**Who needs it**
- Makers of analytical instruments and coating plant need a turbomolecular pump that keeps a chamber at clean high vacuum.
- Some pump corrosive gas, so the pump needs a purge port.

**Performance**
- Nitrogen: 320 l/s or more with the inlet protected. Hydrogen compression: 1,000 or more.
- No round particle over 2 mm may fall in.
- Under 10⁻⁹ mbar after baking the inlet flange at 100 °C. No lubricant on the chamber side.
- Full speed within 3 minutes.
- Residual unbalance: 0.5 g mm at most.
- Sudden air inrush at full speed must not make blades touch.
- 10,000 hours between overhauls. Wearing parts are changed with the wiring left in place.

**What it must fit**
- Chamber: ISO-K 160. Backing line: KF25, held under 0.5 mbar. Purge (25 sccm dry nitrogen) and vent: KF10.
- Water: 10 mm hoses, 15 to 35 l/h, 10 to 25 °C, up to 7 bar.
- The customer's converter: 3 × 47 V, 3.5 A, 750 Hz, no position feedback; it trips when the resistance of a temperature-sensing loop rises.
- The converter's round plug: 32 mm socket, six contacts on a 14 mm circle, earth in the middle with an M3 locking screw. The cable may be tugged with 100 N.

**Size and surroundings**
- At most 260 mm high, with nothing beyond 130 mm from the axis, hose ends included.
- At most 14 kg, since one person lifts it to the chamber.
- Ambient 10 to 55 °C.

**Business**
- 1,000 a year. A premium product: reliability comes before cost.
- We are a precision machining shop. There is money for a few small tools, none for large ones.
- Pumps are assembled and balanced by hand, one at a time.

The designer's answer:

**1. What the brief fixes**

A two-pole motor at 750 Hz turns at 45,000 rpm. The inlet flange leaves room for a 136 mm rotor, whose tips run at π × 0.136 × 750 = 320 m/s, fast enough to throw nitrogen molecules.

The load cases are:
- spin at full speed with a hot rotor
- one atmosphere rushing in. Over 15 blade rows that averages 68 mbar each; I take 100, as they won't share evenly
- the same atmosphere lifting the rotor from below, at most 0.101 N/mm² × π × 68² = 1.5 kN

**2. Both bearings below the rotor**

A bearing at each end would run more stiffly. But the upper one would put grease on the chamber side, and three 8 mm arms to carry it would shade about 8% of the swept inlet. So the rotor overhangs two bearings in the base, and its lower end is a bell over the bearing cap, which shortens the overhang. The motor hangs below the bearings at backing pressure, so no shaft seal is needed.

**3. One-piece rotor, split stators**

Separate discs on a 20 mm steel shaft would allow whole stator discs. At speed and 100 K of heating their bores would open by 0.05 mm or more, so all 15 would need heavy shrink fits and could shift out of balance. The rotor is therefore one piece of aluminium 7075-T6, and the stator discs are halves that slide in from the sides.

- **Top row:** 28 blades at 40°, 10 mm high. It sweeps π(68² − 32²) = 113 cm², through which 1,330 l/s of nitrogen could arrive. I estimate that it captures about 410 l/s.
- **Below it:** two rows at 31° and twelve at 17° build compression, estimated at 3,000 for hydrogen. Both estimates take thinner stators than the inrush of air allows.
- **Blade root tension, top row:** 2,810 × 4,712² × (0.068² − 0.032²)/2 = 112 MPa. The hub's stress isn't worked out yet. It must be before release, at the bores and trim holes and with the alloy's strength when hot.

**4. Gaps that survive a swinging rotor**

The bearings sit in a steel sleeve on three O-rings, which damp the critical speeds. The sleeve has 0.1 mm of radial room. Fully tilted, it moves the rotor's top about 0.4 mm and the armature 0.2 mm. Heat adds 0.16 mm to the rotor's radius and spin about 0.1. Tip gaps are 1 mm in the top three rows and 0.75 below; the motor's air gap is 0.3. Axial gaps are at least 0.8 mm, and a step in the sleeve stops the rotor from lifting more than 0.2 against its preload spring. The sleeve's own float adds 0.1.

**5. A stack clamped by the housing**

Fifteen nested spacer rings set the stator heights. Six M5 screws pull the housing's shoulder onto the stack, so the housing stops 0.8 mm short of the base; otherwise it could bottom before it clamped.

The housing is stainless 304, with inlet flange and vent stub welded in. Its only O-ring lies under the stack, at the outlet end, so no rubber faces the chamber. Reliefs keep the inside welds clear of the bore.

**6. Spindle**

- **Bearings:** 12 × 28 × 8 angular contact, ceramic balls, greased, preloaded by a 40 N wave spring.
- **Shaft:** 42CrMo4, hardened and ground. The rotor's aluminium spigot stands inside the steel shaft, so heat and speed tighten the fit.
- **Balance:** tapped holes in the rotor's top face and in the floor of its well take trim screws in two planes, reached through the inlet.

**7. Keeping process gas from the grease**

Purge gas enters above the upper bearing and leaves through a 0.25 mm gap round the shaft, 4 mm long. At 0.5 mbar, 25 sccm flows there at about 60 m/s. Against diffusion of 0.04 m²/s that gives 60 × 0.004/0.04 = 6, so roughly 1/400 of the process gas gets back.

**8. Heat**

The base is aluminium 6061, which conducts heat far better than stainless. An 8 mm water bore passes 6 mm from the spindle bore. At 15 l/h the water takes 17 W/K, so even the converter's full 285 VA warms it by 16 K. The gap between the lower two O-rings is open to room air through a breather; air there carries about 0.8 W/K from the sleeve, which a vacuum would not. Water wets only aluminium.

**9. Motor and wiring**

An induction motor needs no position feedback. Its core is shrunk into an aluminium housing on the base. A thermistor in the winding and one near the lower bearing lie in series, so either trips the converter. A grommet grips the leads, so slack and pull stay away from the motor. A peg lets the plug socket fit the glass-sealed feedthrough one way only.

**10. Inlet screen**

Wire of 0.4 at 2.2 pitch leaves 1.8 mm openings. It is 67% open, which cuts 410 l/s to about 370. A snap ring holds it, so it lifts out for washing.

**Making, at 1,000 a year**
- **Rotor:** turned, then milled on five axes. Flat blades let the cutter in from outside.
- **Stator halves:** 30 a pump, so 30,000 a year pay for three small stamping dies. This asks for soft sheet and flat rims. In the middle and top stators the spokes' inner ends, 1.2 and 1.1 mm wide, are narrower than the sheet is thick, so a trial of the dies must show that they stay straight.
- **Socket:** injection moulded, with even walls and draft.
- **Base:** turned and milled; housing spigot and spindle bore in one chucking.
- **Housing, flange:** turned and welded, then bore, shoulder and sealing face finished.
- **Spacers, purge ring, stubs, lock nuts, cap, motor housing, cover:** turned.
- **Shaft, sleeve:** turned, hardened, ground.
- **Screen rim:** laser cut. **Snap ring:** bent wire.
- **Bought:** motor, bearings, wave spring, circlip, shaft nut, feedthrough, thermistor, grommet, earth tag and washer, filters, mesh, seals, hose nozzles, plugs, feet, screws.

**Assembly**
1. Build the spindle cartridge: upper bearing, spacer, sleeve, spring, lower bearing, armature, nut, purge ring, circlip, O-rings.
2. Fit stubs and water fittings to the base; test the water passage.
3. Lower the cartridge in, screw on the cap, draw in the cold rotor.
4. Glue in the thermistor; fit motor and end cover, drawing the leads through.
5. Press in the grommet, fit the earth tag, solder the feedthrough, screw on the socket.
6. From the bottom up, slide in two stator halves, then lower a spacer, fifteen times.
7. Lower and tighten the housing. Run, trim the balance, fit the screen, leak-test.

**Check against the brief**
- **Nitrogen 320 l/s, hydrogen 1,000:** to be tested, and not yet backed by a sum. The estimates of 370 and 3,000 are for stator sheet of 0.5, 0.8 and 1 mm. The thicker sheet narrows the passages, in the top stator from about 4 to 3.4 mm, so both must be made again; nitrogen has only 50 l/s to lose.
- **No round particle over 2 mm:** met, 1.8 mm square openings.
- **10⁻⁹ mbar after the 100 °C bake:** to be tested, with a metal inlet seal.
- **No lubricant on the chamber side:** met; both greased bearings lie below the rotor, at backing pressure.
- **Run-up in 3 minutes:** missed by the sum. The rotor stores ½ × 1.5 × (0.037 × 4,712)² = 23 kJ. The shaft gets about 190 W at full speed, but at a steady 3.5 A only half of that on average, so it takes 4 minutes. A winding that reaches 47 V at half speed would take 60 + 90 s = 2.5 minutes; the buyer must say whether the converter's voltage can rise that early. Drag isn't in these sums, so a timed run must show that it fits into the 30 s left.
- **Unbalance 0.5 g mm:** to be tested on each pump, trimmed to 0.4.
- **Air inrush:** to be tested, and not yet shown: even at nominal sizes the sum leaves no margin. This is the weakest spot: in sheet of 0.5 mm, counted as free cantilevers, the lower stators' spokes would reach about 190 MPa, which is the sheet's yield, and sag about 1.5 mm, more than the 0.8 mm gap. By the same sum the two middle stators would sag about 1.5 mm in 0.8 sheet and the top one 1.7 in 1 mm. All 15 are therefore 1.6 times as thick, 0.8, 1.3 and 1.6 mm: even as cantilevers they sag at most 1.7/1.6³ = 0.42 mm, at 74 MPa or less. Under the top stator the hot rotor grows 0.17 mm upward, its tilt adds 0.08 and the sleeve's float 0.1, so 0.42 + 0.17 + 0.08 + 0.1 = 0.77 of the 0.8 mm is used. The air presses the rotor down, so its lift against the spring doesn't add. The steel shaft between upper bearing and hub, if as hot as the rotor, takes the 0.03 left: 27 × 0.0000115 × 100 = 0.03. Nothing then covers the tolerances of the 14 rings and 14 sheets below that stator. The inner rims and vanes stiffen the stators further; by how much has to be calculated before release, and if it's too little, the axial gaps must grow.
- **10,000 hours:** to be tested.
- **Wiring left in place at overhaul:** met; the cartridge lifts out upward, its 28 mm armature through the base's 33 mm ledge. The rotor must be trimmed again afterwards.
- **Flanges, hoses:** met, made to the sizes given. **Plug:** open. Mouth and contacts are as given, but a keying rib stands 2 mm into the socket's mouth; the buyer must say whether the plug has a groove for it, or else the rib must change. **Converter:** met by the motor's rating; its trip is to be tested with the two thermistors. **Water at 7 bar:** to be tested.
- **Purge at 25 sccm:** to be tested. **100 N cable tug:** to be tested; the socket's floor sees under 2 MPa, but the pull also goes through the glass round the earth post.
- **Height 260:** met, 235 with feet. **130 from the axis:** met, 116 at a hose nozzle.
- **14 kg:** met, 12 kg.
- **Ambient 10 to 55 °C:** to be tested hot.
- **Cost:** not costed. Rotor milling and hand wiring are the price of this layout.
- **Not shown:** that the housing contains a burst rotor. A rotor cut to break at full speed must be burst in a clamped pump, inside a bunker; if parts escape, the barrel needs a thicker wall, for which 2 kg are left, and if the clamps let go, the inlet needs more of them.

The model that follows doesn't have the quicker winding, which waits for the buyer's answer. The hub's stress, the stators' stiffness, the plug's groove, the burst test, the new estimates of flow and compression, and the run-up hold up its release.

design.py (build123d, millimetres) builds the pieces and their assembly, and ends with product, the parts list, where each made piece names the folder of its shop programs. Part 1 of 2:

FILE: design.py
"""Turbomolecular vacuum pump: 45,000 rpm, ISO-K 160 inlet, water-cooled, with purge port."""

import math
from collections import namedtuple

from build123d import *


EDGE = 0.4  # broken edges
PLAY, WIDE_PLAY = 0.05, 0.08  # off the diameter of a spigot, and of one over 100
COVER_PLAY = 0.25  # off the motor housing's spigot in the cover, which swells 0.08 when the motor core is shrunk in
ROTOR_GRIP, BEARING_GRIP, CORE_GRIP, ARMATURE_GRIP, FILTER_GRIP = 0.01, 0.002, 0.09, 0.01, 0.09  # interference, on the diameter
LEAD_IN_W, LEAD_IN_H = 0.9, 2  # of a bore that takes an O-ring
PORT_LEAD_IN_H = 1.5  # from the core of a stub's thread to its sealing bore

# Heights over the floor
FOOT_H = 3
MOTOR_Z = 26.5  # joint of end cover and motor housing
BASE_Z = 48
BASE_H = 55
SEAM = 0.8  # the housing clamps the stator stack and stops short of the base
HOUSING_Z = BASE_Z + BASE_H + SEAM
WELD_Z = 204.2  # seam of inlet flange and barrel
TOP_Z = 235.2

# Housing and inlet flange
BODY_D = 172
BARREL_D = 157
COLLAR_H, COLLAR_RISE, COLLAR_BLEND = 45.5, 2, 2
HOUSING_BORE = 148
THROAT_D = 140
WELD_STEP_D, WELD_STEP_H = 153.5, 1.5  # locates the flange for welding
RELIEF_D, SEAM_RELIEF_W, VENT_RELIEF_W = 150, 10, 16  # keep the two inside welds out of the bore
ISO_D, ISO_T, ISO_RECESS_D, ISO_RECESS_H = 180, 12, 153, 4.5  # ISO-K 160
CLAW_D, CLAW_W, CLAW_H = 170, 5, 2  # ISO-K claw groove
RIM_GROOVE_R, RIM_GROOVE_H = 2.5, 1.2  # takes the retaining ring of a collar flange
BODY_BOLTS = (160, 6, 30)  # circle, count, first angle
JACKS, JACK_THREAD = (BODY_BOLTS[0], 2, 100), 10  # two housing screws, run into these threads in the base, push the housing off its seal

# Inlet screen
SCREEN_D, SCREEN_SEAT = 150, 8.3  # its bore, and its ledge under the flange's face
SCREEN_RIM_D, SCREEN_RIM_BORE, SCREEN_RIM_T = 149.5, 142, 1
MESH_D, MESH_DOME, MESH_WIRE, MESH_PITCH = 146, 4, 0.4, 2.2
SNAP_WIRE, SNAP_GROOVE_W, SNAP_ARC = 1.6, 1.85, 340
TANG_R, TANG_L, TANG_RISE = 3.5, 4, 25  # its ends turn inward and rise off the mesh, for pliers

# Small flanges, ISO 2861: outside, recess, neck, bore; their place, and the spot face that they stand on
KF = namedtuple("KF", "d recess neck bore angle z seat_r spot_d")
OUTLET = KF(40, 26.2, 28, 23, 240, 86, 84, 35)  # KF25
PURGE = KF(30, 12.2, 12, 4, 307.5, 90, 85, 21)  # KF10
VENT = KF(30, 12.2, 14, 4, 210, 139.5, 85.4, 19)  # KF10
KF_RIM, KF_RECESS_H, KF_TAPER = 3, 2.5, 15
PORT_REACH = 100
OUTLET_MOUTH_D, OUTLET_MOUTH_H = 24, 17
FILTER_D, FILTER_T = 9, 2
FILTER_SEAT = (FILTER_D - FILTER_GRIP, KF_RECESS_H + FILTER_T)
VENT_FOOT_D, VENT_FOOT_T = 18, 1.5
VENT_SPIGOT_D = 10
Nut = namedtuple("Nut", "af thick collar")
OUTLET_NUT = Nut(34, 5.2, 2.2)  # a round collar holds its corners clear of the housing
PURGE_NUT = Nut(17, 4, 0)
STUB_THREAD = (10.5, 25)  # from the flange's face
STUB_PITCH, STUB_L, STUB_SEAL = 1, 34, 31  # thread, length, place of the O-ring

# O-ring grooves by cord: depth of the gland, width
GLAND = {1.5: (1.15, 2), 2: (1.5, 2.6), 3: (2.3, 4)}

# Turbine, from the outlet up; 400 l/s without the screen and a hydrogen compression of 3,000 are estimates for thinner stators
# Stages, height of one, gap at the blades' tips; blade angle, root radius, blades a row, their height and thickness;
# vane angle, vanes a stator half, its sheet, and the neck by which a vane hangs on the outer rim (each row bears 100 mbar of inrushing air)
Group = namedtuple("Group", "stages pitch tip_gap angle root blades row_h blade_t vane_angle vanes sheet neck")
LOWER = Group(12, 6, 0.75, 17, 48, 40, 2.4, 0.6, 15, 30, 0.8, 1.9)
MIDDLE = Group(2, 10.1, 1, 31, 40, 36, 4.4, 0.8, 25, 22, 1.3, 2)
UPPER = Group(1, 17.8, 1, 40, 32, 28, 10, 1, 35, 18, 1.6, 2.4)
STAGES = [group for group in (LOWER, MIDDLE, UPPER) for _ in range(group.stages)]
STACK_Z = 113
STAGE_Z = [STACK_Z + sum(group.pitch for group in STAGES[:k]) for k in range(len(STAGES) + 1)]
ROTOR_D, AXIAL_GAP, HUB_UNDER_ROOT = 136, 0.8, 4.5
ROTOR_Z = STAGE_Z[1] - AXIAL_GAP - LOWER.row_h
ROTOR_H = STAGE_Z[-1] - AXIAL_GAP - ROTOR_Z
BELL_D, HUB_Z, HUB_H, WELL_D = 66, 133, 35, 36
SPIGOT_D, SPIGOT_L = 12, 10  # the rotor's aluminium spigot stands in the steel shaft, so speed and heat tighten the fit
TOP_TRIM, WELL_TRIM = (48, 12, 0), (24, 6, 0)  # two planes of holes for trim screws, reached through the inlet; those in the well also take a puller
STATOR_D, STATOR_RIM, STATOR_SPLIT, SLOT_W = 142.6, 3.5, 0.1, 0.6
RING_STEP_D, RING_D, RING_LIP, RING_STEP_H = 143, 147, 1.5, 1.8
VENT_STAGE, VENT_HOLES, VENT_HOLE_D = 4, 6, 2

# Inside the base
SPINDLE_BORE, LEDGE_D, BOSS_D = 40, 33, 56
CHANNEL_D, CHANNEL_Z, SUMP_R, SUMP_D, SUMP_Z = 138, 102, 50, 26, 74
MAIN_SEAL_Z = 108
PILOT_D, PILOT_H = 66, 3  # spigots of base and motor housing
DAMPER_BORE_D, DAMPER_STEP_D, DAMPER_STEP_L = 2.5, 6, 42
PROBE_ANGLE, PROBE_R, PROBE_D, PROBE_L = 210, 25, 3, 12
POCKET_D, POCKET_L = PROBE_D + 0.1, PROBE_L - 1  # the thermistor stands out of its pocket, so that its leads touch no edge

# The way of the leads: up a riser, along a bore and through a grommet into the room behind the feedthrough
LEAD_R, LEAD_Z, LEAD_RISER_D, LEAD_BORE_D = 27, 71, 8, 10  # the edge where riser and bore meet is deburred
WIRING_D, WIRING_L, EARTH_Y = 20.1, 44, 6  # that room takes the slack for soldering; the earth screw stands in its floor
GROMMET_D, GROMMET_BORE, GROMMET_L, GROMMET_GRIP = 12, 4, 5, 0.4  # its seat squeezes it onto the leads; the gaps between them vent the room
DUCT_W, DUCT_H, DUCT_SINK = 6, 6, 1.5  # sinks the thermistor's leads into the base, clear of winding and armature

# Cooling water: G1/4 ports, ISO 228; all that it wets is aluminium. The side port is plugged
WATER_Z, WATER_D, WATER_SPOT_D, NOZZLE_SPOT_D = 84, 8, 20, 26
G14_D, G14_PITCH, G14_CORE, G14_TAP_H = 13.157, 1.337, 11.8, 13
NOZZLES = ((70, 70, -38), (120, 84, 0))
CROSS_ANGLE, CROSS_OFFSET, CROSS_SEAT, CROSS_L = -20, 30, 72, 108
WATER_RING = (14, 18, 1.5)  # DIN 7603

# Breather of the damper gap, M8 x 1: it keeps the gap full of room air
PLUG_ANGLE, PLUG_Z, PLUG_SEAT_R, PLUG_SPOT_D = 342, 55.5, 82.5, 12.5

# Socket and feedthrough
SOCKET_ANGLE, SOCKET_Z, SOCKET_SEAT_R = 180, 75, 83.5
SOCKET_W, SOCKET_H, SOCKET_CORNER, SOCKET_DRAFT = 38, 23.5, 2, 0.5
SOCKET_MOUTH_D, SOCKET_SCREW = 32, 15
SOCKET_FLOOR, SOCKET_KEY = 3, 2
SOCKET_SCREWS = [(-SOCKET_SCREW, SOCKET_SCREW), (SOCKET_SCREW, -SOCKET_SCREW)]
HEADER_D, HEADER_T, HEADER_NECK_D, HEADER_NECK_H = 28, 4, 20, 7
HEADER_GLAND = (HEADER_NECK_D + 2 * GLAND[2][0], HEADER_T + LEAD_IN_H + GLAND[2][1])  # seals radially
PIN_CIRCLE, PIN_D, PIN_OUT, PIN_IN = 14, 1.5, 15, 16  # three phases, thermistors, coding
POST_D, POST_OUT, POST_THREAD = 5, 18, (3, 6)  # the earth post makes first
PEG_R, PEG_D, PEG_H = 12, 2, 2.5  # the socket fits the feedthrough one way only, so that no phase comes onto a thermistor's pin
CUP_D, POST_CUP_D, CUP_L = 1.1, 1.4, 3  # solder cups on the vacuum side
TAG_T, TAG_BEND, TAG_EYE_H = 0.3, 4.5, 6
LOCK_BORE, LOCK_D, LOCK_T = 3.1, 5.6, 1  # spring washer of the earth screw, DIN 7980

# Motor housing and end cover
COVER_D, COVER_CHAMFER, COVER_FLOOR = 100, 3, 3
NECK_D, NECK_FOOT_D, NECK_FOOT_H, NECK_CONE_H = 90, 94, 4.5, 3.5
FEET = (87, 4, 15)  # circle, count, first angle
MOTOR_BOLTS = (82, 4, 60)
COVER_SINK = 5

# Motor
CORE_D, CORE_BORE, CORE_Z, CORE_H, CORE_SHOULDER = 60, 28.6, 16, 18, 2
WINDING_D, WINDING_BORE, WINDING_H = 54, 33, 8
WINDING_LEAD_R = 24  # its five leads leave the potting together, under the riser
ARMATURE_D, ARMATURE_BORE, END_RING_H = 28, 11, 3

# Spindle cartridge
BEARING_BORE, BEARING_D, BEARING_W, BALL_D, BALLS = 12, 28, 8, 4.76, 10  # 7001
LOWER_BEARING_Z, UPPER_BEARING_Z = 52, 98
SPRING_BORE, SPRING_D, SPRING_HOLE, SPRING_T, SPRING_H = 26, 25.6, 21.4, 0.3, 1.4
LIFT = 0.2  # the rotor rises no further against the spring: less than the gap to the stators
SLEEVE_D = 39.8  # the air in the narrow gap round it passes the bearings' heat; the gap closes before armature or blades rub
SLEEVE_WAIST, SLEEVE_Z, SLEEVE_H, SLEEVE_FLOAT = 21, 47, 72, 0.1
GALLERY_D, GALLERY_Z, GALLERY_H = 38, 99, 23  # leads the purge gas round the sleeve
DAMPER_Z = (50, 83.5, 114)
UNDERCUTS = ((PLUG_Z, DAMPER_BORE_D + 0.5), (PURGE.z, PURGE.bore + 0.5))  # height, width: the rings pass the cross holes without touching them
PURGE_HOLES, PURGE_HOLE_D, PURGE_HOLE_Z = 4, 2, 108.5
PURGE_RING_Z = UPPER_BEARING_Z + BEARING_W
PURGE_RING_BORE, PURGE_RING_H, PURGE_GAP = 23.5, 9, 0.25
CIRCLIP_Z = PURGE_RING_Z + PURGE_RING_H
CIRCLIP_T, CIRCLIP_GROOVE_D, CIRCLIP_GROOVE_W = 1.2, 29.4, 1.3  # DIN 472, 28 x 1.2
CAP_Z = SLEEVE_Z + SLEEVE_H + SLEEVE_FLOAT
CAP_T, CAP_BORE, CAP_BOLTS = 4, 19, (48, 4, 45)
SHAFT_Z, SHAFT_THREAD_D, SHAFT_THREAD_PITCH, SHAFT_THREAD_L, SHAFT_RAMP = 7.5, 10, 0.75, 7.5, 0.5
SHOULDER_D, COLLAR_D, SPACER_BORE = 16, 17.5, 12.03
SHAFT_L, SHAFT_SOCKET_L = HUB_Z - SHAFT_Z, SPIGOT_L + 1
SHAFT_WAIST, SPACER_LAND = 11.8, 3  # relieved between the bearing seats, which run on under the spacer's ends
ARMATURE_WAIST, ARMATURE_LAND = 10.8, 3  # the armature is centred on two short lands, so that the nut can draw it home
STEP_INSET = 0.5  # the shaft's step lies inside the lower bearing, so that the armature bears on the ring
KEY_AF, KEY_L, KEY_PILOT, KEY_PILOT_L, CENTRE_D = 5, 6, 5.1, 8, 6.5  # a hexagon key holds the shaft while nut and rotor screw are tightened
NUT_D, NUT_T, NUT_SLOT_W, NUT_SLOT_D = 18, 4, 3, 13.5  # DIN 981, KM0
GRIND = 0.01  # over the nominal size in the sleeve's ground seats

# Tapped holes: thread, its depth, core, its depth
Tap = namedtuple("Tap", "d depth core drilled")
BODY_TAP = Tap(5, 12, 4.2, 15)
MOTOR_TAP = Tap(4, 12, 3.3, 14.5)
SOCKET_TAP = Tap(4, 9, 3.3, 11.5)
M3_TAP = Tap(3, 8, 2.5, 10)
SHAFT_TAP = Tap(6, 16, 5, 19)  # the screw has five turns in it when the spigot begins to grip
TRIM_TAP, TRIM_L, TRIM_SINK = Tap(4, 6, 3.3, 8.5), 4, 0.9  # a trim screw is tightened into the run-out of its thread
PLUG_TAP = Tap(8, 9, 7, 11)
WATER_TAP = Tap(G14_D, G14_TAP_H, G14_CORE, G14_TAP_H + 3)
CLEAR = {3: 3.4, 4: 4.5, 5: 5.5, 6: 6.6}
HEAD_ROOM = {4: 8, 5: 9.5}
BODY_SINK = 6

UP = (Align.CENTER, Align.CENTER, Align.MIN)
DOWN = (Align.CENTER, Align.CENTER, Align.MAX)


def outline(*corners):
    """Half section of a turned piece through (radius, height) corners; a third number chamfers the corner."""
    points = []
    for before, (r, z, *cut), after in zip(corners[-1:] + corners, corners, corners[1:] + corners):
        here = Vector(r, z)
        points += [here + (Vector(*other[:2]) - here).normalized() * cut[0] for other in (before, after)] if cut else [here]
    area = sum(a.cross(b).Z for a, b in zip(points, points[1:] + points))
    Polygon(*(points if area > 0 else points[::-1]), align=None)


def groove(inner_d, outer_d, z, width):
    """A groove in a half section, centred on z."""
    with Locations(((inner_d + outer_d) / 4, z)):
        Rectangle((outer_d - inner_d) / 2, width, mode=Mode.SUBTRACT)


def ramped(d, root, z, width):
    """Corners of a shallow groove in a bore, centred on z, with a ramp at each side."""
    return [(d / 2, z - width / 2 - LEAD_IN_H), (root / 2, z - width / 2), (root / 2, z + width / 2), (d / 2, z + width / 2 + LEAD_IN_H)]


def undercut(bore, root, z, width):
    Polygon(*ramped(bore, root, z, width), align=None, mode=Mode.SUBTRACT)


def sink(*steps):
    """A hole of (diameter, depth) steps, down from each current location."""
    for d, depth in steps:
        Cylinder(d / 2, depth, align=DOWN, mode=Mode.SUBTRACT)


def tapped(tap):
    sink((tap.core, tap.drilled), (tap.d, tap.depth))


def drill_point(d, depth):
    with Locations((0, 0, -depth)):
        Cone(0, d / 2, 0.3 * d, align=DOWN, mode=Mode.SUBTRACT)


def lead_in(d, wide, long, depth):
    """A cone that leads an O-ring into a bore, from that depth under each current location."""
    with Locations((0, 0, -depth)):
        Cone(d / 2, d / 2 + wide, long, align=DOWN, mode=Mode.SUBTRACT)


def spot_face(d):
    Cylinder(d / 2, 20, align=UP, mode=Mode.SUBTRACT)


def radial(angle, z, r, offset=0):
    """A place on the body's side: its z points outward and its y up."""
    return Rot(0, 0, angle) * Pos(r, offset, z) * Rot(90, 90, 0)


def circle(pattern, z=0, flip=False):
    """The places on a bolt circle; flipped ones look down."""
    d, count, first = pattern
    return [Rot(0, 0, first + 360 * k / count) * Pos(d / 2, 0, z) * Rot(180 * flip, 0, 0) for k in range(count)]


def nozzle_bore_l(angle, seat, offset):
    """From a nozzle's seat to the middle of the cross bore."""
    between = math.radians(angle - CROSS_ANGLE)
    return seat + (offset * math.cos(between) - CROSS_OFFSET) / math.sin(between)


def make_inlet_flange():
    top, shoulder = TOP_Z - WELD_Z, STAGE_Z[-1] - WELD_Z
    back, ledge, relief = top - ISO_T, top - SCREEN_SEAT, WELD_STEP_H + SEAM_RELIEF_W / 2
    with BuildPart() as flange:
        with BuildSketch(Plane.XZ):
            outline((WELD_STEP_D / 2, 0, 0.2), (BARREL_D / 2, 0, 0.2), (BARREL_D / 2, back), (ISO_D / 2, back, EDGE), (ISO_D / 2, top, EDGE),
                    (ISO_RECESS_D / 2, top, EDGE), (ISO_RECESS_D / 2, top - ISO_RECESS_H), (SCREEN_D / 2, top - ISO_RECESS_H), (SCREEN_D / 2, ledge),
                    (THROAT_D / 2, ledge, EDGE), (THROAT_D / 2, shoulder), (HOUSING_BORE / 2, shoulder),
                    (HOUSING_BORE / 2, relief + LEAD_IN_H), (RELIEF_D / 2, relief), (RELIEF_D / 2, WELD_STEP_H), (WELD_STEP_D / 2, WELD_STEP_H))
            groove(CLAW_D - CLAW_W, CLAW_D + CLAW_W, back, 2 * CLAW_H)
            groove(SCREEN_D, SCREEN_D + SNAP_WIRE, ledge + SCREEN_RIM_T + SNAP_WIRE / 2, SNAP_GROOVE_W)
            with Locations((ISO_D / 2 + RIM_GROOVE_R - RIM_GROOVE_H, top - ISO_T / 2)):
                Circle(RIM_GROOVE_R, mode=Mode.SUBTRACT)
        revolve(axis=Axis.Z)
    return flange.part


HOUSING_HOLES = [Rot(0, 0, -VENT.angle) * place for place in circle(BODY_BOLTS, flip=True)]
VENT_SEAT = radial(0, VENT.z - HOUSING_Z, VENT.seat_r)


def make_housing():
    """Collar and barrel, with the vent on +x."""
    top, bore, step = WELD_Z - HOUSING_Z, HOUSING_BORE / 2, (WELD_STEP_D - WIDE_PLAY) / 2
    seam = top + WELD_STEP_H
    relief = seam - SEAM_RELIEF_W / 2
    with BuildPart() as housing:
        with BuildSketch(Plane.XZ) as section:
            outline((bore, LEAD_IN_H), (bore + LEAD_IN_W, 0), (BODY_D / 2, 0, EDGE), (BODY_D / 2, COLLAR_H), (BARREL_D / 2, COLLAR_H + COLLAR_RISE),
                    (BARREL_D / 2, top, 0.2), (step, top), (step, seam, 0.2), (RELIEF_D / 2, seam), (RELIEF_D / 2, relief), (bore, relief - LEAD_IN_H))
            fillet(section.vertices().sort_by_distance((BARREL_D / 2, COLLAR_H + COLLAR_RISE))[0], COLLAR_BLEND)
            undercut(HOUSING_BORE, RELIEF_D, VENT.z - HOUSING_Z, VENT_RELIEF_W)
        revolve(axis=Axis.Z)
        with Locations(*HOUSING_HOLES):
            tapped(BODY_TAP)
        with Locations(VENT_SEAT):
            spot_face(VENT.spot_d)
            sink((VENT_SPIGOT_D, 15))
    return housing.part


def kf_flange(kf):
    """Corners of a small flange, from its recess round to its neck; the face lies on z = 0."""
    back = KF_RIM + (kf.d - kf.neck) / 2 * math.tan(math.radians(KF_TAPER))
    return (kf.recess / 2, -KF_RECESS_H), (kf.recess / 2, 0, 0.2), (kf.d / 2, 0, 0.2), (kf.d / 2, -KF_RIM), (kf.neck / 2, -back)


def make_vent_stub():
    seat, end = VENT.seat_r - PORT_REACH, RELIEF_D / 2 + 0.2 - PORT_REACH
    spigot = (VENT_SPIGOT_D - PLAY) / 2
    with BuildPart() as stub:
        with BuildSketch(Plane.XZ):
            outline((VENT.bore / 2, -KF_RECESS_H), *kf_flange(VENT), (VENT.neck / 2, seat + VENT_FOOT_T), (VENT_FOOT_D / 2, seat + VENT_FOOT_T),
                    (VENT_FOOT_D / 2, seat), (spigot, seat), (spigot, end, EDGE), (VENT.bore / 2, end))
        revolve(axis=Axis.Z)
        sink(FILTER_SEAT)
    return stub.part


def stub_thread_d(kf):
    return kf.neck + 2 * STUB_PITCH


def screwed_stub(kf, mouth):
    """A small flange on a fine thread; its nose seals in the base, so that the thread stays in the air."""
    thread, nose = stub_thread_d(kf) / 2, (kf.neck - PLAY) / 2
    start, end = STUB_THREAD
    depth, width = GLAND[1.5]
    with BuildPart() as stub:
        with BuildSketch(Plane.XZ):
            outline((kf.bore / 2, -KF_RECESS_H), *kf_flange(kf), (kf.neck / 2, -start + 2 * STUB_PITCH), (thread, -start), (thread, -end + STUB_PITCH),
                    (nose, -end), (nose, -STUB_L, EDGE), (kf.bore / 2, -STUB_L))
            groove(kf.neck - 2 * depth, kf.neck, -STUB_SEAL, width)
        revolve(axis=Axis.Z)
        sink(mouth)
    return stub.part


def make_outlet_stub():
    return screwed_stub(OUTLET, (OUTLET_MOUTH_D, OUTLET_MOUTH_H))


def make_purge_stub():
    return screwed_stub(PURGE, FILTER_SEAT)


def hexagon_nut(thread_d, af, thick, collar=0):
    corner, neck = af / math.sqrt(3), af / 2 - 0.25
    with BuildPart() as nut:
        with BuildSketch(Plane.XZ):
            outline((thread_d / 2, 0), *[(neck, 0), (neck, collar)] * (collar > 0), (corner, collar, 0.8), (corner, thick, 0.8), (thread_d / 2, thick))
        revolve(axis=Axis.Z)
        with BuildSketch():
            RegularPolygon(af / 2, 6, major_radius=False)
        extrude(amount=thick, mode=Mode.INTERSECT)
    return nut.part


def make_outlet_nut():
    return hexagon_nut(stub_thread_d(OUTLET), *OUTLET_NUT)


def make_purge_nut():
    return hexagon_nut(stub_thread_d(PURGE), *PURGE_NUT)


def stub_tap(kf):
    depth = STUB_THREAD[1] + 1.5 * STUB_PITCH - PORT_REACH + kf.seat_r
    return Tap(stub_thread_d(kf), depth, stub_thread_d(kf) - STUB_PITCH, depth + 1.5 * STUB_PITCH)


RISER_MOUTH = circle((2 * LEAD_R, 1, SOCKET_ANGLE), -PILOT_H, flip=True)[0]
POCKET_MOUTH = circle((2 * PROBE_R, 1, PROBE_ANGLE), DUCT_H - PILOT_H, flip=True)[0]


def make_base():
    stack, boss, floor, ledge = (z - BASE_Z for z in (STACK_Z, CAP_Z, CHANNEL_Z, SLEEVE_Z))
    spigot, step, pilot = (HOUSING_BORE - WIDE_PLAY) / 2, (RING_STEP_D - WIDE_PLAY) / 2, (PILOT_D - PLAY) / 2
    with BuildPart() as base:
        with BuildSketch(Plane.XZ):
            outline((LEDGE_D / 2, -PILOT_H, EDGE), (pilot, -PILOT_H, EDGE), (pilot, 0), (BODY_D / 2, 0, EDGE), (BODY_D / 2, BASE_H, EDGE), (spigot, BASE_H),
                    (spigot, stack - RING_STEP_H, EDGE), (step, stack - RING_STEP_H), (step, stack, EDGE), (CHANNEL_D / 2, stack), (CHANNEL_D / 2, floor),
                    (BOSS_D / 2, floor), (BOSS_D / 2, boss, EDGE), (SPINDLE_BORE / 2 + LEAD_IN_W, boss), (SPINDLE_BORE / 2, boss - LEAD_IN_H), (SPINDLE_BORE / 2, ledge), (LEDGE_D / 2, ledge))
            groove(HOUSING_BORE - 2 * GLAND[3][0], HOUSING_BORE, MAIN_SEAL_Z - BASE_Z, GLAND[3][1])
            for z, width in UNDERCUTS:
                undercut(SPINDLE_BORE, SPINDLE_BORE + 2 * LEAD_IN_W, z - BASE_Z, width)
        revolve(axis=Axis.Z)
        with Locations(*circle(BODY_BOLTS, flip=True)):
            sink((CLEAR[5], BASE_H), (HEAD_ROOM[5], BODY_SINK))
        with Locations(*circle(JACKS, flip=True)):
            sink((BODY_TAP.d, BASE_H), (CLEAR[5], BASE_H - JACK_THREAD), (HEAD_ROOM[5], BODY_SINK))
        with Locations(*circle(MOTOR_BOLTS, flip=True)):
            tapped(MOTOR_TAP)
        with Locations(*circle(CAP_BOLTS, boss)):
            tapped(M3_TAP)
        # the ring channel drains through a sump to the outlet
        with Locations(*circle((2 * SUMP_R, 1, OUTLET.angle), floor)):
            sink((SUMP_D, CHANNEL_Z - SUMP_Z))
        # purge gas enters between the upper two damping rings, room air between the lower two
        for kf, end_r in ((OUTLET, SUMP_R), (PURGE, LEDGE_D / 2)):
            with Locations(radial(kf.angle, kf.z - BASE_Z, kf.seat_r)):
                spot_face(kf.spot_d)
                sink((kf.bore, kf.seat_r - end_r), (kf.neck, STUB_L - PORT_REACH + kf.seat_r))
                tapped(stub_tap(kf))
                lead_in(kf.neck, STUB_PITCH / 2, PORT_LEAD_IN_H, stub_tap(kf).drilled)
        with Locations(radial(PLUG_ANGLE, PLUG_Z - BASE_Z, PLUG_SEAT_R)):
            spot_face(PLUG_SPOT_D)
            sink((DAMPER_STEP_D, DAMPER_STEP_L), (DAMPER_BORE_D, PLUG_SEAT_R - LEDGE_D / 2))
            drill_point(DAMPER_STEP_D, DAMPER_STEP_L)
            tapped(PLUG_TAP)
        # water: a cross bore passes the spindle and joins the two nozzles
        with Locations(radial(CROSS_ANGLE, WATER_Z - BASE_Z, CROSS_SEAT, CROSS_OFFSET)):
            spot_face(WATER_SPOT_D)
            sink((WATER_D, CROSS_L))
            drill_point(WATER_D, CROSS_L)
            tapped(WATER_TAP)
        for angle, *seat in NOZZLES:
            with Locations(radial(angle, WATER_Z - BASE_Z, *seat)):
                spot_face(NOZZLE_SPOT_D)
                sink((WATER_D - 1, nozzle_bore_l(angle, *seat)))
                drill_point(WATER_D - 1, nozzle_bore_l(angle, *seat))
                tapped(WATER_TAP)
        # the socket's flat, the feedthrough's seat and the way of the leads
        seat = radial(SOCKET_ANGLE, SOCKET_Z - BASE_Z, SOCKET_SEAT_R)
        with BuildSketch(Plane(seat)):
            RectangleRounded(SOCKET_W + 10, SOCKET_W + 1, 3)
        extrude(amount=5, mode=Mode.SUBTRACT)
        with Locations(seat):
            sink((WIRING_D, WIRING_L), HEADER_GLAND, (HEADER_D + 0.2, HEADER_T))
            lead_in(HEADER_GLAND[0], LEAD_IN_W, LEAD_IN_H, HEADER_T)
            with Locations((0, LEAD_Z - SOCKET_Z)):
                sink((LEAD_BORE_D, SOCKET_SEAT_R - LEAD_R), (GROMMET_D, WIRING_L + GROMMET_L))
            with Locations((0, EARTH_Y, -WIRING_L)):
                tapped(M3_TAP)
            with Locations(*SOCKET_SCREWS):
                tapped(SOCKET_TAP)
        for mouth, d, deep in ((RISER_MOUTH, LEAD_RISER_D, LEAD_Z - BASE_Z + PILOT_H), (POCKET_MOUTH, POCKET_D, POCKET_L)):
            with Locations(mouth):
                sink((d, deep))
                lead_in(d, EDGE, EDGE, 0)
        with BuildSketch(Plane.XY.offset(-PILOT_H)):
            SlotArc(Edge.make_line(*[(mouth.position.X, mouth.position.Y) for mouth in (RISER_MOUTH, POCKET_MOUTH)]), DUCT_W)
        extrude(amount=DUCT_H, mode=Mode.SUBTRACT)
    return base.part


def make_motor_housing():
    top, seat, pilot, bore = BASE_Z - MOTOR_Z, CORE_Z - MOTOR_Z, (PILOT_D - COVER_PLAY) / 2, (CORE_D - CORE_GRIP) / 2
    depth, width = GLAND[2]
    with BuildPart() as housing:
        with BuildSketch(Plane.XZ):
            outline((CORE_D / 2 - CORE_SHOULDER, seat - CORE_SHOULDER), (pilot, seat - CORE_SHOULDER, EDGE), (pilot, 0), (NECK_FOOT_D / 2, 0, 0.2),
                    (NECK_FOOT_D / 2, NECK_FOOT_H), (NECK_D / 2, NECK_FOOT_H + NECK_CONE_H), (NECK_D / 2, top, EDGE), (PILOT_D / 2 + width, top),
                    (PILOT_D / 2 + width, top - depth), (PILOT_D / 2, top - depth), (PILOT_D / 2, top - PILOT_H - 1), (bore, top - PILOT_H - 1, EDGE),
                    (bore, seat), (CORE_D / 2 - CORE_SHOULDER, seat))
        revolve(axis=Axis.Z)
        with Locations(*circle(MOTOR_BOLTS, top)):
            sink((CLEAR[4], top))
    return housing.part


def make_end_cover():
    top = MOTOR_Z - FOOT_H
    depth, width = GLAND[2]
    with BuildPart() as cover:
        with BuildSketch(Plane.XZ):
            outline((0, 0), (COVER_D / 2, 0, EDGE), (COVER_D / 2, top, COVER_CHAMFER), (PILOT_D / 2 + width, top), (PILOT_D / 2 + width, top - depth),
                    (PILOT_D / 2, top - depth), (PILOT_D / 2, COVER_FLOOR), (0, COVER_FLOOR))
        revolve(axis=Axis.Z)
        with Locations(*circle(MOTOR_BOLTS, flip=True)):
            sink((CLEAR[4], top), (HEAD_ROOM[4], COVER_SINK))
    return cover.part


def rotor_rows():
    """Each row's group and its underside, in the rotor's own heights."""
    return [(group, z - AXIAL_GAP - group.row_h - ROTOR_Z) for group, z in zip(STAGES, STAGE_Z[1:])]


def rotor_blade(group):
    """A flat blade along x, leading edge up: the rotor turns anticlockwise, seen from the inlet."""
    with BuildPart() as blade:
        with Locations(Pos((group.root - 2 + ROTOR_D / 2 + 1) / 2, 0, group.row_h / 2) * Rot(group.angle, 0, 0)):
            Box(ROTOR_D / 2 + 1 - group.root + 2, 5 * group.row_h, group.blade_t)
        Cylinder(ROTOR_D / 2, group.row_h, rotation=(0, 0, 180), align=UP, mode=Mode.INTERSECT)
    return blade.part


def rotor_hub(tip=None):
    """The drum with a disc for each row, out to the blades' roots or, before they are cut, to the tip."""
    seat, top = HUB_Z - ROTOR_Z, HUB_Z + HUB_H - ROTOR_Z
    bore, spigot = CLEAR[6] / 2, (SPIGOT_D + ROTOR_GRIP) / 2
    discs, below = [], 0
    for group, z in rotor_rows():
        hub, rim = group.root - HUB_UNDER_ROOT, tip or group.root
        discs += [(hub, below), (hub, z)] * (z > below) + [(rim, z), (rim, z + group.row_h)]
        below = z + group.row_h
    with BuildPart() as hub:
        with BuildSketch(Plane.XZ):
            outline(*discs, (WELL_D / 2, ROTOR_H, 1), (WELL_D / 2, top), (bore, top), (bore, seat - SPIGOT_L), (spigot, seat - SPIGOT_L, 0.5),
                    (spigot, seat), (BELL_D / 2, seat, 3), (BELL_D / 2, 0, 1))
        revolve(axis=Axis.Z)
    return hub.part


TRIM_PLANES = [circle(TOP_TRIM, ROTOR_H), circle(WELL_TRIM, HUB_Z + HUB_H - ROTOR_Z)]


def make_rotor():
    with BuildPart() as rotor:
        add(rotor_hub())
        for holes in TRIM_PLANES:
            with Locations(*holes):
                tapped(TRIM_TAP)
        for group, z in rotor_rows():
            blade = rotor_blade(group)
            with Locations((0, 0, z)), PolarLocations(0, group.blades):
                add(blade)
    return rotor.part


def window_angle(group):
    """What one vane's opening spans; the rest of the pitch is a spoke, which widens toward the outer rim."""
    return 180 / group.vanes - math.degrees(group.neck / (ROTOR_D / 2))


def vane_window(group):
    """That opening, beside a spoke whose edge lies along x."""
    slope, tip = math.tan(math.radians(window_angle(group))), ROTOR_D / 2
    return [(group.root, 0), (group.root, -group.root * slope), (tip, -tip * slope), (tip, 0)]


def vane_flat(group):
    """The vane in that opening before it is set."""
    turn, slot = math.radians(window_angle(group)), max(SLOT_W, group.sheet)
    inner, outer = group.root + slot, ROTOR_D / 2 - slot
    return [(inner, 0), *[(x, slot / math.cos(turn) - x * math.tan(turn)) for x in (inner, outer)], (outer, 0)]


def vane_allowance(group):
    """Of the bend, whose inside radius is one thickness."""
    return math.radians(group.vane_angle) * 1.38 * group.sheet


def stator_vane(group):
    (inner, _), *edge, (outer, _) = vane_flat(group)
    hinge = Axis((0, 0, 2 * group.sheet), (-1, 0, 0))
    with BuildPart() as vane:
        with BuildSketch(Plane.XZ):
            outline((inner, 0), (outer, 0), (outer, group.sheet), (inner, group.sheet))
        revolve(axis=hinge, revolution_arc=group.vane_angle)
        with BuildSketch(Pos(hinge.position) * Rot(-group.vane_angle, 0, 0) * Pos(-hinge.position)):
            Polygon((inner, 0), *[(x, y + vane_allowance(group)) for x, y in edge], (outer, 0), align=None)
        extrude(amount=group.sheet)
    return vane.part


def stator_half(group):
    """Half a disc on the +x side. The vanes lean the other way than the blades, and stand above the rims, so that it slides in sideways."""
    vane, first = stator_vane(group), window_angle(group) - 90
    with BuildPart() as half:
        with BuildSketch():
            Circle(STATOR_D / 2)
            Circle(group.root - STATOR_RIM, mode=Mode.SUBTRACT)
            split(bisect_by=Plane.YZ.offset(STATOR_SPLIT))
            with PolarLocations(0, group.vanes, first, 180):
                Polygon(*vane_window(group), align=None, mode=Mode.SUBTRACT)
        extrude(amount=group.sheet)
        with PolarLocations(0, group.vanes, first, 180):
            add(vane)
    return half.part


def make_lower_stator():
    return stator_half(LOWER)


def make_middle_stator():
    return stator_half(MIDDLE)


def make_upper_stator():
    return stator_half(UPPER)


def spacer_ring(group):
    """Stands on a stator's rim at z = 0; its lip centres that stator and nests on the ring below."""
    top, lip = group.pitch - group.sheet, group.sheet + RING_LIP
    bore, step = ROTOR_D / 2 + group.tip_gap, (RING_STEP_D - WIDE_PLAY) / 2
    with BuildPart() as ring:
        with BuildSketch(Plane.XZ):
            outline((bore, 0), (RING_STEP_D / 2, 0), (RING_STEP_D / 2, -lip, 0.3), (RING_D / 2, -lip, 0.3),
                    (RING_D / 2, top - RING_STEP_H, 0.3), (step, top - RING_STEP_H), (step, top, 0.3), (bore, top))
        revolve(axis=Axis.Z)
    return ring.part


def make_lower_spacer():
    return spacer_ring(LOWER)


def make_middle_spacer():
    return spacer_ring(MIDDLE)


def make_upper_spacer():
    return spacer_ring(UPPER)


def cross_holes(count, z, d, first=0):
    return [radial(first + 360 * k / count, z, d / 2) for k in range(count)]


VENT_RING_HOLES = cross_holes(VENT_HOLES, VENT.z - STAGE_Z[VENT_STAGE] - LOWER.sheet, RING_D, VENT.angle)
SLEEVE_HOLES = cross_holes(PURGE_HOLES, PURGE_HOLE_Z - SLEEVE_Z, GALLERY_D, 45)
PURGE_RING_HOLES = cross_holes(PURGE_HOLES, PURGE_HOLE_Z - PURGE_RING_Z, BEARING_D, 45)


def make_vent_spacer():
    with BuildPart() as ring:
        add(spacer_ring(LOWER))
        with Locations(*VENT_RING_HOLES):
            sink((VENT_HOLE_D, 6))
    return ring.part


def make_shaft():
    lower, upper, floor = LOWER_BEARING_Z - SHAFT_Z, UPPER_BEARING_Z - SHAFT_Z, SHAFT_L - SHAFT_SOCKET_L
    thread, armature, seat = SHAFT_THREAD_D / 2, (ARMATURE_BORE + ARMATURE_GRIP) / 2, (BEARING_BORE + BEARING_GRIP) / 2
    start, end = lower + BEARING_W + SPACER_LAND, upper - SPACER_LAND
    first, last, step = SHAFT_THREAD_L + SHAFT_RAMP + ARMATURE_LAND, lower - ARMATURE_LAND, lower + STEP_INSET
    with BuildPart() as shaft:
        with BuildSketch(Plane.XZ):
            outline((0, 0), (thread, 0, 0.6), (thread, SHAFT_THREAD_L), (armature, SHAFT_THREAD_L + SHAFT_RAMP), (armature, first),
                    (ARMATURE_WAIST / 2, first + SHAFT_RAMP), (ARMATURE_WAIST / 2, last - SHAFT_RAMP), (armature, last), (armature, step), (seat, step + SHAFT_RAMP),
                    (seat, start), (SHAFT_WAIST / 2, start + SHAFT_RAMP), (SHAFT_WAIST / 2, end - SHAFT_RAMP), (seat, end), (seat, upper + BEARING_W),
                    (COLLAR_D / 2, upper + BEARING_W, 0.5), (COLLAR_D / 2, SHAFT_L, 0.2), (SPIGOT_D / 2, SHAFT_L, 0.5), (SPIGOT_D / 2, floor), (0, floor))
            groove(SHAFT_THREAD_D - 1.2, SHAFT_THREAD_D, SHAFT_THREAD_L - 0.8, 1.6)
        revolve(axis=Axis.Z)
        with Locations((0, 0, floor)):
            tapped(SHAFT_TAP)
        with Locations(Rot(180, 0, 0)):
            sink((KEY_PILOT, KEY_PILOT_L))
            Cone(0, CENTRE_D / 2, CENTRE_D / 2 * math.sqrt(3), align=DOWN, mode=Mode.SUBTRACT)
        with BuildSketch():
            RegularPolygon(KEY_AF / 2, 6, major_radius=False)
        extrude(amount=KEY_L, mode=Mode.SUBTRACT)
    return shaft.part


def plain_ring(bore, d, high, edge=EDGE):
    with BuildPart() as ring:
        with BuildSketch(Plane.XZ):
            outline((bore / 2, 0), (d / 2, 0, edge), (d / 2, high, edge), (bore / 2, high))
        revolve(axis=Axis.Z)
    return ring.part


def make_bearing_spacer():
    return plain_ring(SPACER_BORE, SHOULDER_D, UPPER_BEARING_Z - LOWER_BEARING_Z - BEARING_W, 0.2)


def make_bearing_sleeve():
    lower, upper = LOWER_BEARING_Z + BEARING_W - SLEEVE_Z, UPPER_BEARING_Z - SLEEVE_Z
    seat = (BEARING_D + GRIND) / 2
    with BuildPart() as sleeve:
        with BuildSketch(Plane.XZ):
            outline((seat, 0, EDGE), (SLEEVE_D / 2, 0, EDGE), (SLEEVE_D / 2, SLEEVE_H, EDGE), (seat, SLEEVE_H, EDGE), (seat, upper),
                    (SLEEVE_WAIST / 2, upper), (SLEEVE_WAIST / 2, lower + SPRING_H), (SPRING_BORE / 2, lower + SPRING_H), (SPRING_BORE / 2, lower + LIFT), (seat, lower + LIFT))
            groove(GALLERY_D, SLEEVE_D, GALLERY_Z - SLEEVE_Z, GALLERY_H)
            for z in DAMPER_Z:
                groove(SPINDLE_BORE - 2 * GLAND[3][0], SLEEVE_D, z - SLEEVE_Z, GLAND[3][1])
            groove(BEARING_D, CIRCLIP_GROOVE_D, CIRCLIP_Z - SLEEVE_Z + CIRCLIP_GROOVE_W / 2, CIRCLIP_GROOVE_W)
        revolve(axis=Axis.Z)
        with Locations(*SLEEVE_HOLES):
            sink((PURGE_HOLE_D, 6))
    return sleeve.part


def make_purge_ring():
    outer, gap, holes = (BEARING_D - PLAY) / 2, COLLAR_D / 2 + PURGE_GAP, PURGE_HOLE_Z - PURGE_RING_Z
    with BuildPart() as ring:
        with BuildSketch(Plane.XZ):
            outline((PURGE_RING_BORE / 2, 0), (outer, 0, 0.2), (outer, PURGE_RING_H, 0.2), (gap, PURGE_RING_H), (gap, 2 * holes), (PURGE_RING_BORE / 2, 2 * holes))
            groove(BEARING_D - 1.5, BEARING_D, holes, PURGE_HOLE_D + 1)
        revolve(axis=Axis.Z)
        with Locations(*PURGE_RING_HOLES):
            sink((PURGE_HOLE_D, 4))
    return ring.part


def make_bearing_cap():
    with BuildPart() as cap:
        add(plain_ring(CAP_BORE, BOSS_D, CAP_T))
        with Locations(*circle(CAP_BOLTS, CAP_T)):
            sink((CLEAR[3], CAP_T))
    return cap.part


def make_socket():
    with BuildPart() as socket:
        with BuildSketch(Plane.XY.offset(SOCKET_H)):
            RectangleRounded(SOCKET_W, SOCKET_W, SOCKET_CORNER)
        extrude(amount=-SOCKET_H, taper=SOCKET_DRAFT)
        with Locations((0, 0, SOCKET_H)):
            Cone(SOCKET_MOUTH_D / 2 - 0.2, SOCKET_MOUTH_D / 2, SOCKET_H - SOCKET_FLOOR, align=DOWN, mode=Mode.SUBTRACT)
        with BuildSketch(Plane.XY.offset(SOCKET_FLOOR)), Locations((0, SOCKET_MOUTH_D / 2)):  # a rib keys the plug
            Rectangle(SOCKET_KEY, 2 * SOCKET_KEY)
        extrude(amount=PIN_OUT, taper=SOCKET_DRAFT)
        Hole(POST_D / 2 + 0.2)
        with PolarLocations(PIN_CIRCLE / 2, 6):
            Hole(PIN_D / 2 + 0.2)
        with Locations(*SOCKET_SCREWS):
            Cone(CLEAR[4] / 2 + 0.1, CLEAR[4] / 2 - 0.15, SOCKET_H, align=UP, mode=Mode.SUBTRACT)
        with Locations(*[(x, x) for x, _ in SOCKET_SCREWS]):  # the other two corners are cored from behind
            Cone(2.5, 2.2, SOCKET_H - SOCKET_FLOOR, align=UP, mode=Mode.SUBTRACT)
        with Locations((0, PEG_R)):
            Cone(PEG_D / 2 - 0.2, PEG_D / 2, PEG_H, align=DOWN)
    return socket.part


def make_screen_rim():
    with BuildPart() as rim:
        Cylinder(SCREEN_RIM_D / 2, SCREEN_RIM_T, align=UP)
        Hole(SCREEN_RIM_BORE / 2)
    return rim.part


SNAP_START = Rot(0, 0, 180 - SNAP_ARC / 2) * Pos(SCREEN_D / 2, 0) * Rot(0, TANG_RISE, 0)


def make_snap_ring():
    """The gap is centred on +x."""
    with BuildLine() as end:
        bend = JernArc((0, 0), (0, -1), TANG_R, -90)
        PolarLine(bend @ 1, TANG_L, 180)
    with BuildPart() as tang:
        with BuildSketch(Plane.XZ):
            Circle(SNAP_WIRE / 2)
        sweep(path=end.line)
    with BuildPart() as ring:
        with BuildSketch(Plane(SNAP_START * Rot(90, 0, 0))):
            Circle(SNAP_WIRE / 2)
        revolve(axis=Axis.Z, revolution_arc=SNAP_ARC)
        add([SNAP_START * tang.part, (SNAP_START * tang.part).mirror(Plane.XZ)])
    return ring.part




def make_mesh():
    sphere = (MESH_D**2 / 4 + MESH_DOME**2) / (2 * MESH_DOME)
    count, wires = int(MESH_D / 2 / MESH_PITCH), []
    for y in ((k + 0.5) * MESH_PITCH for k in range(-count, count)):
        bow = math.sqrt(sphere**2 - y * y)
        arc = math.degrees(math.acos((sphere - MESH_DOME) / bow))
        place = Pos(0, y, MESH_DOME - sphere + MESH_WIRE / 2) * Rot(90, 0, 90 - arc)
        wire = place * Solid.make_torus(bow, MESH_WIRE / 2, major_angle=2 * arc)
        wires += [wire, Rot(0, 0, 90) * wire]
    return Compound(wires)


def make_filter():
    with BuildPart() as disc:
        Cylinder(FILTER_D / 2, FILTER_T, align=DOWN)
        chamfer(disc.edges().group_by(Axis.Z)[0], 0.3)
    return disc.part


def make_feedthrough():
    with BuildPart() as header:
        for d, high in ((HEADER_D, HEADER_T), (HEADER_NECK_D, HEADER_T + HEADER_NECK_H)):
            Cylinder(d / 2, high, align=DOWN)
            chamfer(header.edges().group_by(Axis.Z)[0], 0.5)
        with Locations((0, 0, -PIN_IN)):
            Cylinder(POST_D / 2, PIN_IN + POST_OUT, align=UP)
            with PolarLocations(PIN_CIRCLE / 2, 6):
                Cylinder(PIN_D / 2, PIN_IN + PIN_OUT, align=UP)
        with Locations((0, 0, POST_OUT)):
            sink(POST_THREAD)
        with Locations((0, PEG_R)):
            sink((PEG_D + 0.3, HEADER_T))
        with Locations(Pos(0, 0, -PIN_IN) * Rot(180, 0, 0)):
            sink((POST_CUP_D, CUP_L))
            with PolarLocations(PIN_CIRCLE / 2, 6):
                sink((CUP_D, CUP_L))
    return header.part


def make_motor_core():
    with BuildPart() as core:
        add(plain_ring(CORE_BORE, CORE_D, CORE_H))
        with PolarLocations((WINDING_D + WINDING_BORE) / 4, 12):
            Hole(4)
    return core.part


def make_motor_winding():
    with BuildPart() as winding:
        with Locations((0, 0, -WINDING_H), (0, 0, CORE_H)):
            add(plain_ring(WINDING_BORE, WINDING_D, WINDING_H, 1))
        with PolarLocations((WINDING_D + WINDING_BORE) / 4, 12):
            Cylinder(4, CORE_H, align=UP)
    return winding.part


def make_armature():
    """Cage rotor on its carrier sleeve, which reaches up to the lower bearing."""
    top = LOWER_BEARING_Z - CORE_Z
    with BuildPart() as armature:
        with BuildSketch(Plane.XZ):
            outline((ARMATURE_BORE / 2, -END_RING_H), (ARMATURE_D / 2, -END_RING_H, 1), (ARMATURE_D / 2, CORE_H + END_RING_H, 1),
                    (SHOULDER_D / 2, CORE_H + END_RING_H), (SHOULDER_D / 2, top), (ARMATURE_BORE / 2, top))
        revolve(axis=Axis.Z)
    return armature.part


def make_shaft_nut():
    with BuildPart() as nut:
        add(plain_ring(SHAFT_THREAD_D, NUT_D, NUT_T))
        with PolarLocations(NUT_SLOT_D / 2, 4):
            Box(NUT_D / 2, NUT_SLOT_W, NUT_T, align=(Align.MIN, Align.CENTER, Align.MIN), mode=Mode.SUBTRACT)
    return nut.part


def make_bearing_outer():
    """The high shoulder is at z = 0."""
    mean = (BEARING_BORE + BEARING_D) / 4
    with BuildPart() as ring:
        with BuildSketch(Plane.XZ):
            outline((mean + 0.2 * BALL_D, 0), (BEARING_D / 2, 0, 0.3), (BEARING_D / 2, BEARING_W, 0.3), (mean + 0.47 * BALL_D, BEARING_W),
                    (mean + 0.47 * BALL_D, BEARING_W / 2), (mean + 0.2 * BALL_D, BEARING_W / 2))
            with Locations((mean, BEARING_W / 2)):
                Circle(0.52 * BALL_D, mode=Mode.SUBTRACT)
        revolve(axis=Axis.Z)
    return ring.part

def make_bearing_inner():
    mean = (BEARING_BORE + BEARING_D) / 4
    with BuildPart() as ring:
        with BuildSketch(Plane.XZ):
            outline((BEARING_BORE / 2, 0, 0.3), (mean - 0.3 * BALL_D, 0), (mean - 0.3 * BALL_D, BEARING_W), (BEARING_BORE / 2, BEARING_W, 0.3))
        revolve(axis=Axis.Z)
        with Locations((0, 0, BEARING_W / 2)), PolarLocations(mean, BALLS):
            Sphere(BALL_D / 2)
    return ring.part


def make_wave_spring():
    """Three waves, 3.2 high when free."""
    wave = (SPRING_H - SPRING_T) / 2
    turns = [math.radians(a) for a in range(0, 360, 10)]
    rims = [Edge.make_spline([(r * math.cos(a), r * math.sin(a), wave + wave * math.cos(3 * a)) for a in turns], periodic=True) for r in (SPRING_HOLE / 2, SPRING_D / 2)]
    with BuildPart() as spring:
        extrude(Face.make_surface_from_curves(*rims), amount=SPRING_T, dir=(0, 0, 1))
    return spring.part


def make_circlip():
    outer = CIRCLIP_GROOVE_D / 2
    with BuildPart() as clip:
        with BuildSketch():
            Circle(outer)
            with Locations((0, -0.6)):
                Circle(outer - 2.3, mode=Mode.SUBTRACT)
            with Locations((4.7, -11), (-4.7, -11)):
                Circle(2.3)
                Circle(1, mode=Mode.SUBTRACT)
            Rectangle(5.4, 2 * outer, align=(Align.CENTER, Align.MAX), mode=Mode.SUBTRACT)
        extrude(amount=CIRCLIP_T)
    return clip.part


def make_thermistor():
    with BuildPart() as probe:
        Cylinder(PROBE_D / 2, PROBE_L, align=UP)
    return probe.part


def make_earth_tag():
    with BuildPart() as tag:
        with BuildSketch():
            Circle(5.5 / 2)
            Rectangle(TAG_BEND, 3, align=(Align.MIN, Align.CENTER))
            Circle(3.2 / 2, mode=Mode.SUBTRACT)
        extrude(amount=TAG_T)
        with BuildSketch(Plane.YZ.offset(TAG_BEND - TAG_T / 2)):
            Rectangle(3, TAG_EYE_H, align=(Align.CENTER, Align.MIN))
            with Locations((0, TAG_EYE_H)):
                Circle(3 / 2)
                Circle(1.4 / 2, mode=Mode.SUBTRACT)
        extrude(amount=TAG_T)
    return tag.part


def make_earth_washer():
    with BuildPart() as washer:
        add(plain_ring(LOCK_BORE, LOCK_D, LOCK_T, 0.1))
        Box(LOCK_D, 0.2, LOCK_T, align=(Align.MIN, Align.CENTER, Align.MIN), mode=Mode.SUBTRACT)
    return washer.part


def make_lead_grommet():
    return plain_ring(GROMMET_BORE, GROMMET_D + GROMMET_GRIP, GROMMET_L, 0.8)


def make_nozzle():
    with BuildPart() as nozzle:
        with BuildSketch():
            RegularPolygon(17 / 2, 6, major_radius=False)
        extrude(amount=6)
        Cylinder(G14_D / 2, 8, align=DOWN)
        Cylinder(5, 12, align=UP)
        with Locations(*[(0, 0, 10.8 + 4.8 * k) for k in range(4)]):
            Cone(5.6, 4.9, 4.8, align=UP)
        Hole(7.5 / 2)
    return nozzle.part


def make_screw(d, length, head_d, head_h, key, vent=0, side_vent=0):
    """ISO 4762 socket screws and DIN 908 plugs. A vent lets the air out of a blind hole, a side vent out of the room round the shank."""
    with BuildPart() as screw:
        Cylinder(head_d / 2, head_h, align=UP)
        chamfer(screw.edges().group_by(Axis.Z)[-1], 0.1 * head_h)
        Cylinder(d / 2, length, align=DOWN)
        chamfer(screw.edges().group_by(Axis.Z)[0], 0.1 * d)
        with BuildSketch(Plane.XY.offset(head_h)):
            RegularPolygon(key / 2, 6, major_radius=False)
        extrude(amount=-0.7 * key, mode=Mode.SUBTRACT)
        if vent:
            Hole(vent / 2)
        if side_vent:
            with Locations((0, 0, -d)):
                Cylinder(side_vent / 2, d + 1, rotation=(90, 0, 0), mode=Mode.SUBTRACT)
    return screw.part


def make_trim_screw():
    with BuildPart() as screw:
        Cylinder(TRIM_TAP.d / 2, TRIM_L, align=DOWN)
        chamfer(screw.edges().group_by(Axis.Z)[0], 0.4)
        with BuildSketch():
            RegularPolygon(2 / 2, 6, major_radius=False)
        extrude(amount=-1.5, mode=Mode.SUBTRACT)
        Hole(1 / 2)
    return screw.part


def make_sealing_ring(bore, d, thick):
    return plain_ring(bore + 0.2, d, thick, 0.1)


def make_o_ring(bore, cord):
    with BuildPart() as ring:
        Torus((bore + cord) / 2, cord / 2)
    return ring.part


def make_foot():
    with BuildPart() as foot:
        Cone(4.2, 5, FOOT_H, align=DOWN)
    return foot.part


def made(material, finish, *names):
    return {name: {"folder": name.lower().replace(" ", "_"), "material": material, "finish": finish} for name in names}


def thread(male, d, pitch, start, end, place=Location()):
    return {"male": male, "d": d, "pitch": pitch, "from": list((place * Pos(0, 0, start)).position), "to": list((place * Pos(0, 0, end)).position)}


def at(place, x=0, y=0, z=0):
    return [round(v, 3) for v in (place * Pos(x, y, z)).position]


def way(place, sign=1):
    return [round(sign * v, 5) for v in place.z_axis.direction]


def copies(name, count):
    return [f"{name}-{k + 1}" for k in range(count)]


OUTLET_AT = radial(OUTLET.angle, OUTLET.z, PORT_REACH)
PURGE_AT = radial(PURGE.angle, PURGE.z, PORT_REACH)
VENT_AT = radial(VENT.angle, VENT.z, PORT_REACH)
SOCKET_AT = radial(SOCKET_ANGLE, SOCKET_Z, SOCKET_SEAT_R)
EARTH_AT = SOCKET_AT * Pos(0, EARTH_Y, -WIRING_L)
PLUG_AT = radial(PLUG_ANGLE, PLUG_Z, PLUG_SEAT_R)
CROSS_AT = radial(CROSS_ANGLE, WATER_Z, CROSS_SEAT, CROSS_OFFSET)
NOZZLES_AT = [radial(angle, WATER_Z, *seat) for angle, *seat in NOZZLES]
PROBE_AT = Pos(0, 0, BASE_Z) * POCKET_MOUTH * Pos(0, 0, PROBE_L - POCKET_L) * Rot(180, 0, 0)
DUCT_AT = radial((PROBE_ANGLE + SOCKET_ANGLE) / 2, BASE_Z - PILOT_H + DUCT_SINK, PROBE_R) * Rot(0, -90, 0)
GROMMET_AT = SOCKET_AT * Pos(0, LEAD_Z - SOCKET_Z, -WIRING_L - GROMMET_L)
SCREEN_Z = TOP_Z - SCREEN_SEAT
MAIN_RING = (HOUSING_BORE - 2 * GLAND[3][0], 3)
DAMPING_RING = (SPINDLE_BORE - 2 * GLAND[3][0], 3)
OUTLET_RING, PURGE_SEAL = ((kf.neck - 2 * GLAND[1.5][0], 1.5) for kf in (OUTLET, PURGE))

if __name__ == "__main__":
    lower, middle, upper = make_lower_stator(), make_middle_stator(), make_upper_stator()
    halves = {group: [Pos(0, 0, z) * Rot(0, 0, turn) for g, z in zip(STAGES, STAGE_Z) if g == group for turn in (0, 180)] for group in STAGES}
    rings = {group: [Pos(0, 0, z + g.sheet) for g, z in zip(STAGES, STAGE_Z) if g == group and z != STAGE_Z[VENT_STAGE]] for group in STAGES}
    bearings = [Pos(0, 0, UPPER_BEARING_Z), Pos(0, 0, LOWER_BEARING_Z + BEARING_W) * Rot(180, 0, 0)]  # back to back
